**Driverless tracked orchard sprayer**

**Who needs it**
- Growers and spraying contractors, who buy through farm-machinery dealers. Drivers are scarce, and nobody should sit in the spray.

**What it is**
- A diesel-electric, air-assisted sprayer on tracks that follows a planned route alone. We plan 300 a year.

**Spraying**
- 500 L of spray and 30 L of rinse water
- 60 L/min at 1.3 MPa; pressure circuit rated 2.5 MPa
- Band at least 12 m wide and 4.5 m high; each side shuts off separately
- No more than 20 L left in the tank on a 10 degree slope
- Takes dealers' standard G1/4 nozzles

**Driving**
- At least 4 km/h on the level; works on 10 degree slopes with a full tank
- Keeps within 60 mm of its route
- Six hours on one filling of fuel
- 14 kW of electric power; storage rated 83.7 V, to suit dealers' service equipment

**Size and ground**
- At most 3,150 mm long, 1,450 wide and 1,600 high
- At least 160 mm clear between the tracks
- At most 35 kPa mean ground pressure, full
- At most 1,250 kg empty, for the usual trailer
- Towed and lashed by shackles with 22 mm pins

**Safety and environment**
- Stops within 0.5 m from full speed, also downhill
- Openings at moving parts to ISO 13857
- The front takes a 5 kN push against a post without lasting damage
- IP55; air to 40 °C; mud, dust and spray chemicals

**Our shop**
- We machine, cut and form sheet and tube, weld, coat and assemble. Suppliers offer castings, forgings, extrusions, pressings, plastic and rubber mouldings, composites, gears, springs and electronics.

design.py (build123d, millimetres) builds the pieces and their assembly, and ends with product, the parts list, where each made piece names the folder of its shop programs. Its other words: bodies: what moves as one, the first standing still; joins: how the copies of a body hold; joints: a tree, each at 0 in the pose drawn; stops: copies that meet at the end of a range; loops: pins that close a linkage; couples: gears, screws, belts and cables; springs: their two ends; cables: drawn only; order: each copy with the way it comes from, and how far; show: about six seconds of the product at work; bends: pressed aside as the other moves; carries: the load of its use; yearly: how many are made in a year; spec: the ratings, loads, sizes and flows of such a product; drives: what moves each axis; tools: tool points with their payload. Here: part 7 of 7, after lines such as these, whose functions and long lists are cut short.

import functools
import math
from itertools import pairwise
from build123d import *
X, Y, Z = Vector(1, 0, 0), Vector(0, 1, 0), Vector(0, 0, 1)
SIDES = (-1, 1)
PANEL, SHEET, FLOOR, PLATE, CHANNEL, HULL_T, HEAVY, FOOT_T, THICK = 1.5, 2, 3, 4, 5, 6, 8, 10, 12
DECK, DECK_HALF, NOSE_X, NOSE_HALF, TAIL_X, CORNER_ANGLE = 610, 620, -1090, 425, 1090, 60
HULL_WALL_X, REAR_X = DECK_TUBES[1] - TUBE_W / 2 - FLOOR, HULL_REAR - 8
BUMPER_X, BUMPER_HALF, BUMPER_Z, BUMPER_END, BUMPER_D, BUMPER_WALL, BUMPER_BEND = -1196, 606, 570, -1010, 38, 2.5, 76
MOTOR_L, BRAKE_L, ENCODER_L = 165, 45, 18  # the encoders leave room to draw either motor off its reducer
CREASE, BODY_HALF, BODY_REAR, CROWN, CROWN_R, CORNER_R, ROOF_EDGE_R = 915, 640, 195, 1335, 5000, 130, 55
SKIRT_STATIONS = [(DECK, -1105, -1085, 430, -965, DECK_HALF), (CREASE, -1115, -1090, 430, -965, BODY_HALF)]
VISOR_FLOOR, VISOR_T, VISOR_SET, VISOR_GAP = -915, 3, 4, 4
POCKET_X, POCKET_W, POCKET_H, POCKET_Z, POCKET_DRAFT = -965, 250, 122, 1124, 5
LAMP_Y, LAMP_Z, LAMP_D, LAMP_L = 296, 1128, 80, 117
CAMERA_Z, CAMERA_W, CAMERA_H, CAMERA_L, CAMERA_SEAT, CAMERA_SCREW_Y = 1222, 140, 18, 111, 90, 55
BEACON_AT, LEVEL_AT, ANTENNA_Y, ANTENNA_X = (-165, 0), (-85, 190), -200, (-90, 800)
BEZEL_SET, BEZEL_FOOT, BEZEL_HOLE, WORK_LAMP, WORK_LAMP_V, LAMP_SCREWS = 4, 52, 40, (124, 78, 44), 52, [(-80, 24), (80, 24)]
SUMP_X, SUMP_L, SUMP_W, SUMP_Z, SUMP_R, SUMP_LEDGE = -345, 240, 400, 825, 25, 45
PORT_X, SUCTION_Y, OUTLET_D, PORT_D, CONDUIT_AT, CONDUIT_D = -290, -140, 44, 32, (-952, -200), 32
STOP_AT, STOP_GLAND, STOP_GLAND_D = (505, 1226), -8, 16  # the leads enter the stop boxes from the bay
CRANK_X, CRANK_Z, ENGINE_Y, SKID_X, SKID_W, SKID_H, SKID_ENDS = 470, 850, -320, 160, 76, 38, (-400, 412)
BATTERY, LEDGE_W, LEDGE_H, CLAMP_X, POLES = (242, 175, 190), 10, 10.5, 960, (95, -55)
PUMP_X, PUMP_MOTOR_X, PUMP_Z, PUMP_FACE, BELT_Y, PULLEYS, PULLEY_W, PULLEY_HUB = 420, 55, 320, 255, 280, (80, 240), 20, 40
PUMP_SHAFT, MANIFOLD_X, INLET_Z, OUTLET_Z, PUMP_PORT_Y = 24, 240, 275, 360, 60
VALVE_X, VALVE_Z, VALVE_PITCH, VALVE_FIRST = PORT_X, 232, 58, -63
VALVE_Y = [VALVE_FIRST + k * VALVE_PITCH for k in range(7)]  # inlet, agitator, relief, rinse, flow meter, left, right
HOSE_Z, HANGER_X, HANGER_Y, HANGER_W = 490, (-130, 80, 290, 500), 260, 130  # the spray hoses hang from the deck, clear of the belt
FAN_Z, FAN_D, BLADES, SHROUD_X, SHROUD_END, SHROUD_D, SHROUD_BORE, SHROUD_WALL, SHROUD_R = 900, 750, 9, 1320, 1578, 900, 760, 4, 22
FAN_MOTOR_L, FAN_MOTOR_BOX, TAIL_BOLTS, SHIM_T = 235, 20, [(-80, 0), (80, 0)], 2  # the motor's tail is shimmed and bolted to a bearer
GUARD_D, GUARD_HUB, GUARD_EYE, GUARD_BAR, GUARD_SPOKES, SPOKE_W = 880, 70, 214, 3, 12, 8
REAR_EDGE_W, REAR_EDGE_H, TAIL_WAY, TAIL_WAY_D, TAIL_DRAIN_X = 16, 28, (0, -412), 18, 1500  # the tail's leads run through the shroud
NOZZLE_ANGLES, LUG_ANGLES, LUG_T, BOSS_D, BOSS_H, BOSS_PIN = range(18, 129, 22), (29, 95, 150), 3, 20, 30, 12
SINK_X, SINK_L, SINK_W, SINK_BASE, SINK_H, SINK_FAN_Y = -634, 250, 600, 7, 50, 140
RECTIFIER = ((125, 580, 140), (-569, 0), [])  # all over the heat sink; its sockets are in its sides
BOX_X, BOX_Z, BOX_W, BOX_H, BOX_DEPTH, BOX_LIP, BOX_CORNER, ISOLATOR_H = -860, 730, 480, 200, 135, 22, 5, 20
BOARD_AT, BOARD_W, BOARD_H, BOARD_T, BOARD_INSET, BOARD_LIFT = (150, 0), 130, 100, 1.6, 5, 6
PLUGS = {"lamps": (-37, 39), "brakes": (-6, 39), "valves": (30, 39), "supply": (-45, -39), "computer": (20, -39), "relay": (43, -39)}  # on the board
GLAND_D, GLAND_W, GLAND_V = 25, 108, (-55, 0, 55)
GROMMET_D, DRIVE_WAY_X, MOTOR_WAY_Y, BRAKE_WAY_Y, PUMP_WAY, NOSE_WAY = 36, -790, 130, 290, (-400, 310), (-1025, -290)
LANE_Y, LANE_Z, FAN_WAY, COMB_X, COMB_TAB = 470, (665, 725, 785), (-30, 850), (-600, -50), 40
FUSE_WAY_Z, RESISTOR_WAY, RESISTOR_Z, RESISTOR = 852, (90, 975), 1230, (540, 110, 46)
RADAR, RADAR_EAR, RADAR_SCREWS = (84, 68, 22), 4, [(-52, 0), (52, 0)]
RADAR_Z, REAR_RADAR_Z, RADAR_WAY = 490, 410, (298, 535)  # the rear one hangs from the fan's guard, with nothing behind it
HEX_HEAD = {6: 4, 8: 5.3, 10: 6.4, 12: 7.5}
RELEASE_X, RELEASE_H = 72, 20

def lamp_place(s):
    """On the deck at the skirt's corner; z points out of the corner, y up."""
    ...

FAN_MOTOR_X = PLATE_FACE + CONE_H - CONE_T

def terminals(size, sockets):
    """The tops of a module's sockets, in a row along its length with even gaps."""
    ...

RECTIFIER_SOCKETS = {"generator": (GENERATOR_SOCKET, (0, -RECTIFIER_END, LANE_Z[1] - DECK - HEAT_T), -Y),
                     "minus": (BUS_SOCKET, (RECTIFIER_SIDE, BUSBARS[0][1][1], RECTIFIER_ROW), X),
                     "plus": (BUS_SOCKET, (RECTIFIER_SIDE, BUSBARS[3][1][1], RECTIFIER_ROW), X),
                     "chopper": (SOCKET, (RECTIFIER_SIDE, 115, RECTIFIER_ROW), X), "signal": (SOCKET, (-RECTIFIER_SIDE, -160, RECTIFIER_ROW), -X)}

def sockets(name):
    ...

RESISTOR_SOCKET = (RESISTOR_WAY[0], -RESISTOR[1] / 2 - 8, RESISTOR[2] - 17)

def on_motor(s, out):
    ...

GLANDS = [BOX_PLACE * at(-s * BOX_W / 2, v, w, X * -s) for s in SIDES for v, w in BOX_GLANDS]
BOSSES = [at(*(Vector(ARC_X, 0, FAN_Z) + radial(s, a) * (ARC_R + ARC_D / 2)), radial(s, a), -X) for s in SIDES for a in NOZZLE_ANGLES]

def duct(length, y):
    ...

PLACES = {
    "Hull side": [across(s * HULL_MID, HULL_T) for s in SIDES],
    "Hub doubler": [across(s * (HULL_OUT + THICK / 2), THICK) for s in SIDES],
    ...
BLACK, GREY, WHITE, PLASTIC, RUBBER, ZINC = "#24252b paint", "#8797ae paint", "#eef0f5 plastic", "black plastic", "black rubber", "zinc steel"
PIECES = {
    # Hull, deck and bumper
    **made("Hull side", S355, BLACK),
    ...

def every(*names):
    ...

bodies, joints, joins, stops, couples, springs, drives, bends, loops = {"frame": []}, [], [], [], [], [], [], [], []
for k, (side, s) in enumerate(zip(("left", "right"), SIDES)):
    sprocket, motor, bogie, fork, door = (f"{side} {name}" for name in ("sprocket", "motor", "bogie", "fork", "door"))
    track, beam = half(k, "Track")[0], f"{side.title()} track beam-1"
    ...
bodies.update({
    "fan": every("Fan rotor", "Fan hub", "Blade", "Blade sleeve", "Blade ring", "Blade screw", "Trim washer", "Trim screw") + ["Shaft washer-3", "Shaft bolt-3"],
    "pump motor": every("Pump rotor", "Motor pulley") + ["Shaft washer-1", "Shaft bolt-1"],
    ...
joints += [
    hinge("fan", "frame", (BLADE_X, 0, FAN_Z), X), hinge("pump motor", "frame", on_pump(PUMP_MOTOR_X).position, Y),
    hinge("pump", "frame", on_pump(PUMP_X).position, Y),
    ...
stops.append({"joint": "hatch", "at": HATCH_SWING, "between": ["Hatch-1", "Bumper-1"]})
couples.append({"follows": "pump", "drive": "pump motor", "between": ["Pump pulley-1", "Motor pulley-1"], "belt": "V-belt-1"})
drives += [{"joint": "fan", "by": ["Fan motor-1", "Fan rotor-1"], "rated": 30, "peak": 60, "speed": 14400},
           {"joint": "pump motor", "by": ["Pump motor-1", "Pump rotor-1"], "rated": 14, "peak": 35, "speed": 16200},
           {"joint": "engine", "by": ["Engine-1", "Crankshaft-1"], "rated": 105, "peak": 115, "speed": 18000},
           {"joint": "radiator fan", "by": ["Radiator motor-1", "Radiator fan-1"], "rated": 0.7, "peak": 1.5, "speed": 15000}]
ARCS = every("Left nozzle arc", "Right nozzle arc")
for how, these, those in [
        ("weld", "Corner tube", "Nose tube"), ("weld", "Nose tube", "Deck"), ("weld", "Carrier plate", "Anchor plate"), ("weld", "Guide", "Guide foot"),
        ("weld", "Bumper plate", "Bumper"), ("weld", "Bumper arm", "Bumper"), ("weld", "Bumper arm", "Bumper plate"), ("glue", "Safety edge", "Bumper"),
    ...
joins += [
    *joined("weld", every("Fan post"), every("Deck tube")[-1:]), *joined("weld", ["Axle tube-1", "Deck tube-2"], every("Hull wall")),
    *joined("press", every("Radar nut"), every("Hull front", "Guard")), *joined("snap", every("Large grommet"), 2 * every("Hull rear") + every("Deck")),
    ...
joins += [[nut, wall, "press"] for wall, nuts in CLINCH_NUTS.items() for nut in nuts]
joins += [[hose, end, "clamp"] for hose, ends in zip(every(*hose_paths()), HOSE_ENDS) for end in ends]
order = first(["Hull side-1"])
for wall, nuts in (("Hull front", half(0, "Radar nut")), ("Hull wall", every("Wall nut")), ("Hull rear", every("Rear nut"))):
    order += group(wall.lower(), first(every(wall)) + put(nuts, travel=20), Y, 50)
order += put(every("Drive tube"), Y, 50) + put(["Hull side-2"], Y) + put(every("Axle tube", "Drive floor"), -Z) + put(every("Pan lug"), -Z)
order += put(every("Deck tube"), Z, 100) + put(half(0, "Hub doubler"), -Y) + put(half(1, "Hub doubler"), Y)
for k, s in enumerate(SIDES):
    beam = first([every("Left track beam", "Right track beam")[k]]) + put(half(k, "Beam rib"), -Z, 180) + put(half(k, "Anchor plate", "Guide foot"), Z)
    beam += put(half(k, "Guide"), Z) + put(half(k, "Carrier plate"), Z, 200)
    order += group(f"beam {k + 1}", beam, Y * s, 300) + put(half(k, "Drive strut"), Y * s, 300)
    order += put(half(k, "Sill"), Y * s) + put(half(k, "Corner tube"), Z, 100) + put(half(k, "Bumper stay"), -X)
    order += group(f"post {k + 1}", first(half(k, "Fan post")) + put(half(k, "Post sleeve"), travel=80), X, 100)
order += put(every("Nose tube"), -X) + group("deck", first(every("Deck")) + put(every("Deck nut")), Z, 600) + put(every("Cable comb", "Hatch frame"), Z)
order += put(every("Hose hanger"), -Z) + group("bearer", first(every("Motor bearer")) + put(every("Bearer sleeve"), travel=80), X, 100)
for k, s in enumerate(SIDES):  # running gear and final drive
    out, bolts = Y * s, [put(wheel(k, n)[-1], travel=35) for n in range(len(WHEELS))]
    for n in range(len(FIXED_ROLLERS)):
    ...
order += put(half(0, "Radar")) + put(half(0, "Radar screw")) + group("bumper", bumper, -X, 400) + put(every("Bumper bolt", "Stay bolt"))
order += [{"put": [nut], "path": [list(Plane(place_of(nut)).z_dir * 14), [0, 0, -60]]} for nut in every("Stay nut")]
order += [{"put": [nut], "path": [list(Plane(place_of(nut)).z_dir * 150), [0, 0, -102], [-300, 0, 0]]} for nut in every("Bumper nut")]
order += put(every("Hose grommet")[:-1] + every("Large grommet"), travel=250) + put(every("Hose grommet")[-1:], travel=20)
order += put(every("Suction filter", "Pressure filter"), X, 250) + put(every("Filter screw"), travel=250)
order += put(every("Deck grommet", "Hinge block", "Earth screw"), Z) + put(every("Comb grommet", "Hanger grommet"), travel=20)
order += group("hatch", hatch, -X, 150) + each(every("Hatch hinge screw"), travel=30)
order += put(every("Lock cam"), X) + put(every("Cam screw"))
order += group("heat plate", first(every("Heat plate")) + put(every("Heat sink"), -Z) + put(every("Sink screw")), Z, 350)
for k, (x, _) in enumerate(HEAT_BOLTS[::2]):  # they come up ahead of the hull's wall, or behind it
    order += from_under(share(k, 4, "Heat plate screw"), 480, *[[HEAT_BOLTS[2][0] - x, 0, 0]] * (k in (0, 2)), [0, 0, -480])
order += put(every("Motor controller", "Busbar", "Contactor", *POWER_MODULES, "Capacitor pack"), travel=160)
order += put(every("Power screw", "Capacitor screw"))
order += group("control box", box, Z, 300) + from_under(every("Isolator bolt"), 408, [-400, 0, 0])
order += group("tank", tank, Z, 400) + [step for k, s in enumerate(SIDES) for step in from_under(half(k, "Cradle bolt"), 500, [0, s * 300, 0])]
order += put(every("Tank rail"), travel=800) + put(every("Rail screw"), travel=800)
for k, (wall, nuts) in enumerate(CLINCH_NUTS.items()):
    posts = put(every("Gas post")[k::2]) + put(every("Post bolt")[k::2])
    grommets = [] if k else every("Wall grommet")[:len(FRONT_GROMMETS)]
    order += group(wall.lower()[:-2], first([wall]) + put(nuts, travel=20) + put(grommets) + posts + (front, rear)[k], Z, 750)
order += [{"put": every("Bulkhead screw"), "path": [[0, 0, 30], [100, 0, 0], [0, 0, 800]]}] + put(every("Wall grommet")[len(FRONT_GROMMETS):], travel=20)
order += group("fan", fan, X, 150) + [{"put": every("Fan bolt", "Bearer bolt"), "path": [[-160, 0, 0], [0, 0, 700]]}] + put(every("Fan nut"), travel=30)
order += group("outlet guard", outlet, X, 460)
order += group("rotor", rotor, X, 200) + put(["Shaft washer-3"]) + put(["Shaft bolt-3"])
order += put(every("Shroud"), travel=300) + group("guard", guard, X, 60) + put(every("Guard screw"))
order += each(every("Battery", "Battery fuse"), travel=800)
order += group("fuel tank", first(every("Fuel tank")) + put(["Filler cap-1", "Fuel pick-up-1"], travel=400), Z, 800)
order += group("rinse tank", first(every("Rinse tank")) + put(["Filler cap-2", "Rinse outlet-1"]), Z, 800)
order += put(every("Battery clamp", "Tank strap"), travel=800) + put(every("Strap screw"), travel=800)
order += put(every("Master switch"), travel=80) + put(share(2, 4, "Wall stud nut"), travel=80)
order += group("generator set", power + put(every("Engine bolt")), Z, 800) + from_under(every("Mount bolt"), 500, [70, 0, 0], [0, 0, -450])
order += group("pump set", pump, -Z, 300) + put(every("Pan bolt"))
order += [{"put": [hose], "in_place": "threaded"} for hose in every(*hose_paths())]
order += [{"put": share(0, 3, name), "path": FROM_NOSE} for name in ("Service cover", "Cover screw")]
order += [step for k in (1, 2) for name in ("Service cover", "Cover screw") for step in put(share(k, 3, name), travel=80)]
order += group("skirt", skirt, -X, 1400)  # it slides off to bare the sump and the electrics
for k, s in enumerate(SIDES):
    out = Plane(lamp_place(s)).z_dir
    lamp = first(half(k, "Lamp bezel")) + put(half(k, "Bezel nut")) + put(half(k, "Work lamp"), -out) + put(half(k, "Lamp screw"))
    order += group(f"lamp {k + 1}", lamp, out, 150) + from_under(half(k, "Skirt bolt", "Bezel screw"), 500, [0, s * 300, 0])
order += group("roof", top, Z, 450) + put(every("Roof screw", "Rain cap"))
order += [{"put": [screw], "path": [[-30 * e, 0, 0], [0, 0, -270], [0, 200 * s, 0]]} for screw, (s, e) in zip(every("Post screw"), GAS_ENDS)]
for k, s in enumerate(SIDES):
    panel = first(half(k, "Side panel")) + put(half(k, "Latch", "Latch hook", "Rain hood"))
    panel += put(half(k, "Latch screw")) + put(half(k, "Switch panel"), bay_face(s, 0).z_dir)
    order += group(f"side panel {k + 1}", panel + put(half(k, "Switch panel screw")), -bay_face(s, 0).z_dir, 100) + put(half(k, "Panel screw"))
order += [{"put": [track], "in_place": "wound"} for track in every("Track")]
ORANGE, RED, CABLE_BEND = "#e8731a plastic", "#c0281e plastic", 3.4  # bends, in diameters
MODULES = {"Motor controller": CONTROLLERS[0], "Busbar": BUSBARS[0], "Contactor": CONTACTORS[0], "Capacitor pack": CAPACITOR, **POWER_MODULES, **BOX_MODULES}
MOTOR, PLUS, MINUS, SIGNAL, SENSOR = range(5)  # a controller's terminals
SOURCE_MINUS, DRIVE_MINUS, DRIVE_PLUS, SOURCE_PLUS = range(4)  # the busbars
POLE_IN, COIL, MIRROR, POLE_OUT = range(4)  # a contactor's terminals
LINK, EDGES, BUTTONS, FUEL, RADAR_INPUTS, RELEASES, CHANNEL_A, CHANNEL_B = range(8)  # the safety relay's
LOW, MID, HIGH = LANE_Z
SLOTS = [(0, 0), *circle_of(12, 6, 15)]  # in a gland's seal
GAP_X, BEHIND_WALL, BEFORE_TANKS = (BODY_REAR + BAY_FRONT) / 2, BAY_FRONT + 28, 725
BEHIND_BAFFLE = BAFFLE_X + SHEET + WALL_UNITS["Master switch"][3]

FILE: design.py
def cable(d, finish, *path):
    """A lead along a path with round corners. A coordinate of None stays as it was."""
    points = [Vector(path[0])]
    for point in path[1:]:
        points.append(Vector([old if new is None else new for old, new in zip(points[-1], point)]))
    ways = [(b - a).normalized() for a, b in pairwise(points)]
    through = [(points[0], ways[0])]
    for corner, a, b in zip(points[1:], ways, ways[1:]):
        cut = max(CABLE_BEND * d * math.tan(math.radians(a.get_angle(b) / 2)), d)
        through += [(corner - a * cut, a), (corner + b * cut, b)]
    return {"d": d, "finish": finish, "through": [["frame", list(point), list(way)] for point, way in [*through, (points[-1], ways[-1])]]}


def on(name, *point, copy=0):
    return (PLACES[name][copy] * Pos(*point)).position


def terminal(name, k, copy=0):
    size, _, row = MODULES[name]
    return on(name, *terminals(size, row)[k], copy=copy)


def controller(n, k):
    return terminal("Motor controller", k, n)


def bar(n, k):
    return terminal("Busbar", k, n)


def contactor(n, k):
    return terminal("Contactor", k, n)


def rectifier(name):
    return on("Rectifier", *RECTIFIER_SOCKETS[name][1])


def relay(k):
    return terminal("Safety relay", k)


def computer(k):
    return terminal("Navigation computer", k)


def plug(name):
    return on("Output board", *PLUGS[name], BOARD_T)


def socket(name, k):
    return on(name, *sockets(name)[k])


def down_to(point):
    return (point.X, point.Y, None), point


def hop(d, finish, a, b, z, *via):
    return cable(d, finish, a, (None, None, z), *via, *down_to(b))


def in_box(a, b):
    return cable(4, RUBBER, a, (BOX_X - GLAND_W, None, None), (None, b.Y, b.Z), b)


def from_box(s, gland, leads):
    """Leads (terminal, path) from inside the control box, side by side through one gland."""
    mouth = GLANDS[len(GLAND_V) * (s > 0) + gland]
    for slot, (start, *path) in zip(SLOTS, leads):
        inner, outer = ((mouth * Pos(*slot, z)).position for z in (-22, 50))
        yield cable(5, RUBBER, start, (inner.X, None, None), inner, outer, *path)


def lane(s, k, z=HIGH):
    """Place k in the bundle that runs aft beside the cradle."""
    return -885, s * LANE_Y + SLOTS[k][0], z + SLOTS[k][1]


def conduit(k, z):
    u, v = SLOTS[k]
    return (None, None, 850 + v), (CONDUIT_AT[0] + u, CONDUIT_AT[1] + v, None), (None, None, z)


def over_tank(y, end):
    """Up a flute of the tank's rear wall, tied to the bulkhead, and forward through a duct on the roof."""
    middle = duct(0, y).position
    return (160, None, None), (None, middle.Y, None), (GAP_X, None, 850), (None, None, middle.Z), (end, None, None)


def to_stop(k, slot, *end):
    """Up the back of the bulkhead, past main fuse and gas post, and into the stop box from behind."""
    s, outside, within = SIDES[k], on("Stop box", STOP_GLAND, slot, -32, copy=k), on("Stop box", STOP_GLAND, slot, 36, copy=k)
    return ((outside.X, None, None), (None, s * 560, 860), (None, None, 1030), (None, outside.Y, 1140), outside, within, on("Stop box", *end, copy=k))


def to_tail(slot):
    """Down through the deck, aft through the hangers, and on through back plate and outlet guard into the shroud."""
    y, z = RADAR_WAY
    return ((DRIVE_WAY_X, y + 8 + slot, 745), (PUMP_WAY[0], None, None), (None, None, z), (HANGER_X[0] - 60, y + slot, None), (REAR_X + 48, None, None),
            (None, None, FAN_Z + TAIL_WAY[1]), (TAIL_X, slot, None))


def to_power(s, z, end):
    """Aft beside the rectifier, and across to a terminal behind it."""
    return (DRIVE_WAY_X, s * 318, z), (-480, None, None), *down_to(end)


def to_panel(k):
    back, clear = (on("Switch panel", 100 * SIDES[k], 0, z, copy=k) for z in (-45, -85))
    return (BEHIND_WALL, None, None), (300, clear.Y, clear.Z), clear, back


def to_work_lamp(s):
    return [(lamp_place(s) * Pos(0, WORK_LAMP_V, -w)).position for w in (140, WORK_LAMP[2] + 1)]


def to_brake(s):
    return (DRIVE_WAY_X - 5, s * BRAKE_WAY_Y, None), (None, None, 450), *down_to(on_motor(s, -MOTOR_L - BRAKE_L / 2).position + Z * 62)


def to_release(s):
    end = on_motor(s, -MOTOR_L - BRAKE_L / 2).position + Vector(RELEASE_X, 0, RELEASE_H)
    return (DRIVE_WAY_X, s * (BRAKE_WAY_Y - 8), None), (None, None, 435), *down_to(end)


def to_master(k, z):
    """Aft along the lowest lane on the right, and up to socket k of the master switch."""
    end = socket("Master switch", k)
    return (-400, LANE_Y, z + 60), (-200, None, z), (BEHIND_BAFFLE, None, None), (None, end.Y, 900), end


VALVE_PLUGS = [Vector(VALVE_X - 80, y, VALVE_Z + (12 if k == 3 else 50)) for k, y in enumerate(VALVE_Y[1:])]
BATTERY_PLUS, BATTERY_MINUS = (on("Battery", e * POLES[0], POLES[1], BATTERY[2] + 18) for e in SIDES)
BOX_EARTH, ENGINE_EARTH = (on("Earth screw", 0, 0, HEX_HEAD[6], copy=k) for k in range(2))
STORE_MINUS, STORE_PLUS = (terminal("Capacitor pack", k) for k in range(2))
FUSE_IN, FUSE_OUT = (socket("Main fuse", k) for k in range(2))
RESISTOR_END, COOLER_END = on("Braking resistor", *RESISTOR_SOCKET), on("Radiator motor", 55, 0, 20)

# Supply rails
#   Bus, 76 V 184 A, insulated from the frame and watched by the rectifier's insulation monitor. The generator (3 x 80 V, 106 A, 3 x 35 mm2) feeds it
#   through the rectifier's step-down stage, which holds 200 A even into an empty pack. The pack (2.45 V a cell; 2.6 V where the chopper cuts in, at 80 V)
#   hangs on the source's two busbars by the service disconnect and its 250 A fuse. A contactor in each pole joins these to the drives' two busbars,
#   all in 50 mm2; from there each of the four controllers, which share a limit of 250 A, has its own pair of 35 mm2.
#   12 V, 43 A: the DC converter, behind a 15 A fuse on the bus, charges the battery through the 60 A fuse on its pole. The master switch feeds the starter
#   (35 mm2), and by a fuse each the output board (17 A, 6 mm2), the radiator's fan (18 A, 4 mm2) and the converter's enable input. With its key out
#   nothing draws current; with the disconnect pulled too, only the pack's own two leads are live. Straps bond engine and control box to the frame.
# Power, of the generator's 14 kW
#   Spraying takes 8.8 kW: fan 6.1 (22 Nm), pump 2.1 (72 L/min at the working 1.3 MPa) and 12 V 0.6. That leaves 5 kW for the tracks, which take 2.6 on
#   the level with a full tank. Up the rated slope of 10 degrees the computer slows to about 3 km/h and doses to suit; the pack gives the peaks of the turns.
#   Downhill the tracks return 2 kW at 10 degrees and 3.5 at 15. The fan takes them: it starts with the chopper, with the nozzles shut, and its cone
#   blows through the resistor's guard. The resistor takes only stops and the fan's run-up, 15 kJ or 4 K; at 90 C its switch stops the machine.
#   Rectifier (600 W) and controllers (400 W) stand over the heat sink, which they warm by 25 K.
# Loads, their drivers and leads
#   Travel motors (125 A peak) and pump motor (120 A peak): a 200 A controller each, 3 x 10 mm2. Fan motor (190 A peak): the fourth, 3 x 25 mm2.
#   Encoders: their controllers' sensor plugs. CAN chains controllers and rectifier to the computer. The heat sink's fans (3 A): the pump's controller.
#   Braking resistor (53 A) and its thermal switch: the rectifier's chopper, 2 x 6 and 2 x 0.5 mm2.
#   Contactors: channel B of the safety relay feeds the coil of the minus one. Channel A feeds the precharge, which lies across the plus one and passes
#   that feed on to its coil when the controllers' link stands within 5 % of the bus. The relay resets only if both mirror contacts have closed.
#   Brakes (2 A each), headlamps (2.5 A), work lamps (4 A), beacon, rinse and section valves: a switch each on the output board, behind three fuses.
#   Selector, agitator and relief valve, and flow and pressure meter: 12 V, ground and CAN, in the valves' lead of eight cores.
#   Lidar and camera: the computer, by Ethernet with power. Level sensor, engine and switch panels: the computer, by CAN.
#   Satellite antennas and radio aerial: the receiver, by coaxial leads.
#   Stop buttons, both safety edges, both radars and the switches of both brake releases: both channels of the safety relay. It drops the contactors, the
#   supply of brakes and valves and the engine's fuel valve, so that the drives lose their supply, the brakes fall in, the valves shut and the engine
#   stops; with a release latched open the machine can't be started. Each radar guards 1 m beyond its end of the machine, which stops in 0.35 m from
#   full speed; the edges are the last resort, for the 0.15 m/s of work close to people and posts.
cables = [
    cable(28, ORANGE, on("Generator", -42, -152, -100), (305, None, None), (None, -LANE_Y, MID), (RECTIFIER[1][0], None, None), rectifier("generator")),
    *[cable(14, finish, rectifier(pole), *down_to(bar(n, 2))) for n, pole, finish in ((SOURCE_MINUS, "minus", RUBBER), (SOURCE_PLUS, "plus", ORANGE))],
    hop(14, RUBBER, STORE_MINUS, bar(SOURCE_MINUS, 5), FUSE_WAY_Z, (None, -320, None), (None, None, 750), (-250, None, None)),
    hop(14, ORANGE, STORE_PLUS, FUSE_IN, FUSE_WAY_Z, (None, FUSE_IN.Y, None)),
    hop(14, ORANGE, bar(SOURCE_PLUS, 5), FUSE_OUT, 770, (None, 250, None), (-300, FUSE_OUT.Y, FUSE_WAY_Z)),
    *[hop(14, finish, a, b, 752) for n, source, drive, finish in ((0, SOURCE_MINUS, DRIVE_MINUS, RUBBER), (1, SOURCE_PLUS, DRIVE_PLUS, ORANGE))
      for a, b in ((bar(source, 4), contactor(n, POLE_IN)), (contactor(n, POLE_OUT), bar(drive, 1)))],
    *[hop(11, finish, bar(drive, socket_of), controller(n, k), z) for n, socket_of in enumerate((2, 0, 3, 4))
      for finish, drive, k, z in ((RUBBER, DRIVE_MINUS, MINUS, 770), (ORANGE, DRIVE_PLUS, PLUS, 783))],
    hop(4, ORANGE, bar(SOURCE_PLUS, 0), terminal("Precharge resistor", 0), 690), hop(4, ORANGE, bar(DRIVE_PLUS, 5), terminal("Precharge resistor", 3), 720),
    hop(4, RUBBER, contactor(1, COIL), terminal("Precharge resistor", 1), 720),
    *[hop(5, RUBBER, a, b, 710, (a + b) / 2 + Vector(30, 0, 710 - a.Z)) for a, b in pairwise(controller(n, SIGNAL) for n in range(4))],
    cable(11, ORANGE, rectifier("chopper"), (-375, None, None), (-250, LANE_Y - 4, MID - 4), (BEHIND_BAFFLE, None, None),
          (None, *RESISTOR_WAY), *down_to(RESISTOR_END)),
    cable(5, RUBBER, controller(0, SIGNAL), (None, None, rectifier("signal").Z), (None, rectifier("signal").Y, None), rectifier("signal")),
    cable(4, RUBBER, controller(2, SENSOR), (None, None, 735), (DRIVE_WAY_X, BRAKE_WAY_Y + 8, None), (None, None, DECK - SINK_H - 20),
          (SINK_X - 100, SINK_FAN_Y, None), (SINK_X - 60, None, None)),
    hop(6, ORANGE, bar(SOURCE_PLUS, 1), terminal("Converter fuse", 0), 700), hop(6, ORANGE, terminal("Converter fuse", 1), terminal("DC converter", 0), 705),
    hop(6, RUBBER, bar(SOURCE_MINUS, 0), terminal("DC converter", 1), 715, (-490, -215, None), (None, 100, None)),
    cable(6, RUBBER, on("Earth stud", 0, 0, 12), (BOX_EARTH.X, None, None), BOX_EARTH),
    cable(8, RUBBER, (CRANK_X - 115, ENGINE_EARTH.Y, CRANK_Z - 40), (ENGINE_EARTH.X, None, None), ENGINE_EARTH),
    *[hop(8, finish, terminal("DC converter", k), pole, 760, (-470, LANE_Y + 8 * e, None), (-200, None, LOW),
          (BEHIND_BAFFLE, None, None), (None, None, 885), (None, 50, None))
      for e, k, finish, pole in ((-1, 2, RED, on("Battery fuse", 0, 52, 18)), (1, 3, RUBBER, BATTERY_MINUS))],
    hop(11, RED, socket("Master switch", 0), BATTERY_PLUS, 985, (None, 50, None)), hop(6, RUBBER, socket("Master switch", 2), BATTERY_MINUS, 945, (None, 50, None)),
    cable(11, RED, socket("Master switch", 1), (None, None, 965), (None, -110, None), (None, None, CRANK_Z - 20), on("Engine", 196, 210, -20)),
    cable(8, RUBBER, socket("Master switch", 3), (None, None, COOLER_END.Z), (None, COOLER_END.Y, None), COOLER_END),
    cable(4, RED, terminal("DC converter", 4), (None, None, LOW + 52), *to_master(5, LOW - 8)),
    cable(11, RUBBER, BATTERY_MINUS, (None, None, 950), (CRANK_X + 115, None, None)),
    cable(10, RUBBER, on("Fuel pick-up", 0, 0, 30), (None, None, 1090), (BEFORE_TANKS, -200, None),
          (None, None, 1000), (CRANK_X + 115, None, None)),  # fuel line
    cable(8, RUBBER, on("Fuel pick-up", 0, -38, 5), (None, -310, None), (None, None, 1070), (BEFORE_TANKS, -220, None),
          (None, None, 1000), (CRANK_X + 115, None, None)),  # its return
    cable(20, ORANGE, controller(1, MOTOR), (None, None, 810), (None, -LANE_Y, None), (None, None, LOW), (BEFORE_TANKS, None, None),
          (None, FAN_WAY[0], None), (None, None, FAN_WAY[1]), (FAN_MOTOR_X - FAN_MOTOR_L - FAN_MOTOR_BOX, None, None)),
    cable(16, ORANGE, controller(2, MOTOR), (None, None, 797), (*PUMP_WAY, None), (None, None, 414),
          (-190, None, None), (-100, 145, None), (PUMP_MOTOR_X - 35, None, None)),
    *[cable(16, ORANGE, controller(n, MOTOR), (None, None, 760), (DRIVE_WAY_X, s * MOTOR_WAY_Y, None), (None, None, 510), box + Z * 45, box)
      for n, s in zip((0, 3), SIDES) for box in [on_motor(s, -105).position + Vector(80, 0, 35)]],
    *[hop(5, RUBBER, controller(n, SENSOR), on_motor(s, -MOTOR_L - BRAKE_L - 12).position + Z * 30, 720,
          (DRIVE_WAY_X + 5, s * BRAKE_WAY_Y, None), (None, None, 470)) for n, s in zip((0, 3), SIDES)],
    *[hop(5, RUBBER, a, b, 320) for a, b in pairwise(VALVE_PLUGS)],
    hop(5, RUBBER, VALVE_PLUGS[0], on("Selector valve", -120, 0, 40), 350, (None, SUCTION_Y, None)),
    in_box(computer(3), terminal("Satellite receiver", 0)), in_box(computer(1), terminal("Inertial unit", 0)),
    in_box(computer(0), plug("computer")), in_box(relay(LINK), plug("relay")), in_box(computer(1), relay(LINK)),
    *from_box(-1, 0, [(relay(RADAR_INPUTS), (*NOSE_WAY, None), (None, None, RADAR_Z + 24), on("Radar", -42, 24, 12)),
                      (relay(EDGES), (NOSE_WAY[0] - 6, NOSE_WAY[1], None), (None, None, 520), (BUMPER_X - 26, None, None), (None, None, BUMPER_Z - 10)),
                      (plug("lamps"), *to_work_lamp(-1)), (plug("brakes"), *to_brake(-1)), (relay(RELEASES), *to_release(-1)),
                      (plug("valves"), (DRIVE_WAY_X, -PUMP_WAY[1] - 10, 750), (PUMP_WAY[0], None, None), (None, None, 380), *down_to(VALVE_PLUGS[0]))]),
    *from_box(-1, 1, [(relay(BUTTONS), lane(-1, 0), *to_stop(0, -3, 10, -3, 36)), (computer(2), lane(-1, 1), *to_panel(0)),
                      (terminal("Satellite receiver", 1), lane(-1, 2), *over_tank(ANTENNA_Y, ANTENNA_X[0] + 42)),
                      (terminal("Satellite receiver", 1), lane(-1, 3), (BEHIND_WALL, None, None), (None, None, 1230),
                       (None, ANTENNA_Y, 1290), *down_to(on("Antenna", 0, 0, -12, copy=1))),
                      (terminal("Satellite receiver", 2), lane(-1, 4), *to_stop(0, 2.5, STOP_GLAND, 20, 36))]),
    *from_box(-1, 2, [(computer(4), *conduit(0, POCKET_Z), (-940, 0, None), (POCKET_X - VISOR_T, None, None)),
                      (computer(4), *conduit(1, 1180), (-940, -30, None), (None, None, CAMERA_Z - CAMERA_H / 2)),
                      *[(plug("lamps"), *conduit(k, 1078), (-940, s * LAMP_Y, None), (None, None, LAMP_Z - 12)) for k, s in zip((3, 5), SIDES)],
                      *[(relay(CHANNEL_B), *to_power(-1, z, contactor(0, k))) for k, z in ((COIL, 765), (MIRROR, 775))]]),
    *from_box(1, 0, [(plug("lamps"), *to_work_lamp(1)), (plug("brakes"), *to_brake(1)), (relay(RELEASES), *to_release(1)),
                     (relay(RADAR_INPUTS), *to_tail(-2.5), (TAIL_DRAIN_X, None, None), (None, None, REAR_RADAR_Z), (SHROUD_END - RADAR_EAR, None, None)),
                     (relay(EDGES), *to_tail(2.5), (SHROUD_END + FLOOR + 20, None, None),
                      (None, math.sqrt((GUARD_D / 2 - REAR_EDGE_W)**2 - TAIL_WAY[1]**2), None))]),
    *from_box(1, 1, [(plug("supply"), (DRIVE_WAY_X, 310, 790), (-450, None, None), *to_master(4, LOW + 8)),
                     (plug("supply"), *to_power(1, 775, terminal("DC converter", 3))),
                     (computer(0), (DRIVE_WAY_X, 310, 760), *down_to(controller(3, SIGNAL))),
                     (relay(CHANNEL_A), *to_power(1, 755, terminal("Precharge resistor", 2))), (relay(CHANNEL_A), *to_power(1, 765, contactor(1, MIRROR)))]),
    *from_box(1, 2, [(relay(BUTTONS), lane(1, 0), *to_stop(1, 0, 10, 0, 36)), (computer(2), lane(1, 1), *to_panel(1)),
                     (computer(3), lane(1, 2), *over_tank(LEVEL_AT[1], LEVEL_AT[0] + 36)),
                     (plug("lamps"), lane(1, 3), *over_tank(BEACON_AT[1], BEACON_AT[0] + 46)),
                     *[(start, lane(1, k + 1, MID + 2), (BEHIND_BAFFLE, None, None), (None, 100 + 20 * k, None), (None, None, 900), (CRANK_X + 115, None, None))
                       for k, start in enumerate((computer(2), relay(FUEL)))]])]

RUN = {"engine": 1800, "radiator fan": 1500, "pump motor": 1350, "fan": 900}
LEGS = [(620, 620), (1020, 220), (1640, 840)]
TANK_MIDDLE = [(SKIRT_STATIONS[1][1] + BODY_REAR) / 2, 0, (CREASE + CROWN) / 2]
NOZZLE_TIPS = [list((boss * Pos(0, 0, BOSS_H + 30)).position) for boss in (BOSSES[0], BOSSES[-1])]

product = {
    "name": "Autonomous tracked orchard sprayer", "yearly": 300, "pieces": PIECES, "bodies": bodies,
    "joins": joins, "joints": joints, "stops": stops, "loops": loops, "couples": couples,
    "springs": springs, "bends": bends, "drives": drives, "cables": cables, "order": order,
    "tools": [{"on": "Tank-1", "at": TANK_MIDDLE, "payload_kg": 530}],
    "carries": [{"on": ["Tank-1"], "newtons": 4900}],
    "show": [{"move": {"lid": 110}, "seconds": 0.6}, {"move": {"lid": 0}, "seconds": 0.6}, {"light": True, "seconds": 0.3},
             *[{"move": {"left sprocket": left, "right sprocket": right, **{name: turn * (n + 1) for name, turn in RUN.items()}},
                "seconds": 1.5, "steady": True}
               for n, (left, right) in enumerate(LEGS)]],
    "spec": {"size": [2840, 1290, 1450], "grams": 1406000, "volts": 83.7, "watts": 14000, "ip": 55,  # the volts are the pack's rating
             "loads": [*[{"in": tank, "bar": 0.05} for tank in every("Tank", "Fuel tank", "Rinse tank")], *[{"in": arc, "bar": 25} for arc in ARCS],
                       *[{"in": part, "bar": 0.02} for part in every("Control box", "Box lid")]],  # the sealed box breathes as it warms
             "flows": [{"of": "water", "bar": 0.05, "in": [PORT_X, SUCTION_Y, SUMP_Z], "out": [MANIFOLD_X, PUMP_PORT_Y, INLET_Z], "bore": 20},
                       *[{"of": "water", "bar": 25, "in": [MANIFOLD_X, PUMP_PORT_Y, OUTLET_Z], "out": tip, "bore": 5} for tip in NOZZLE_TIPS]]}}
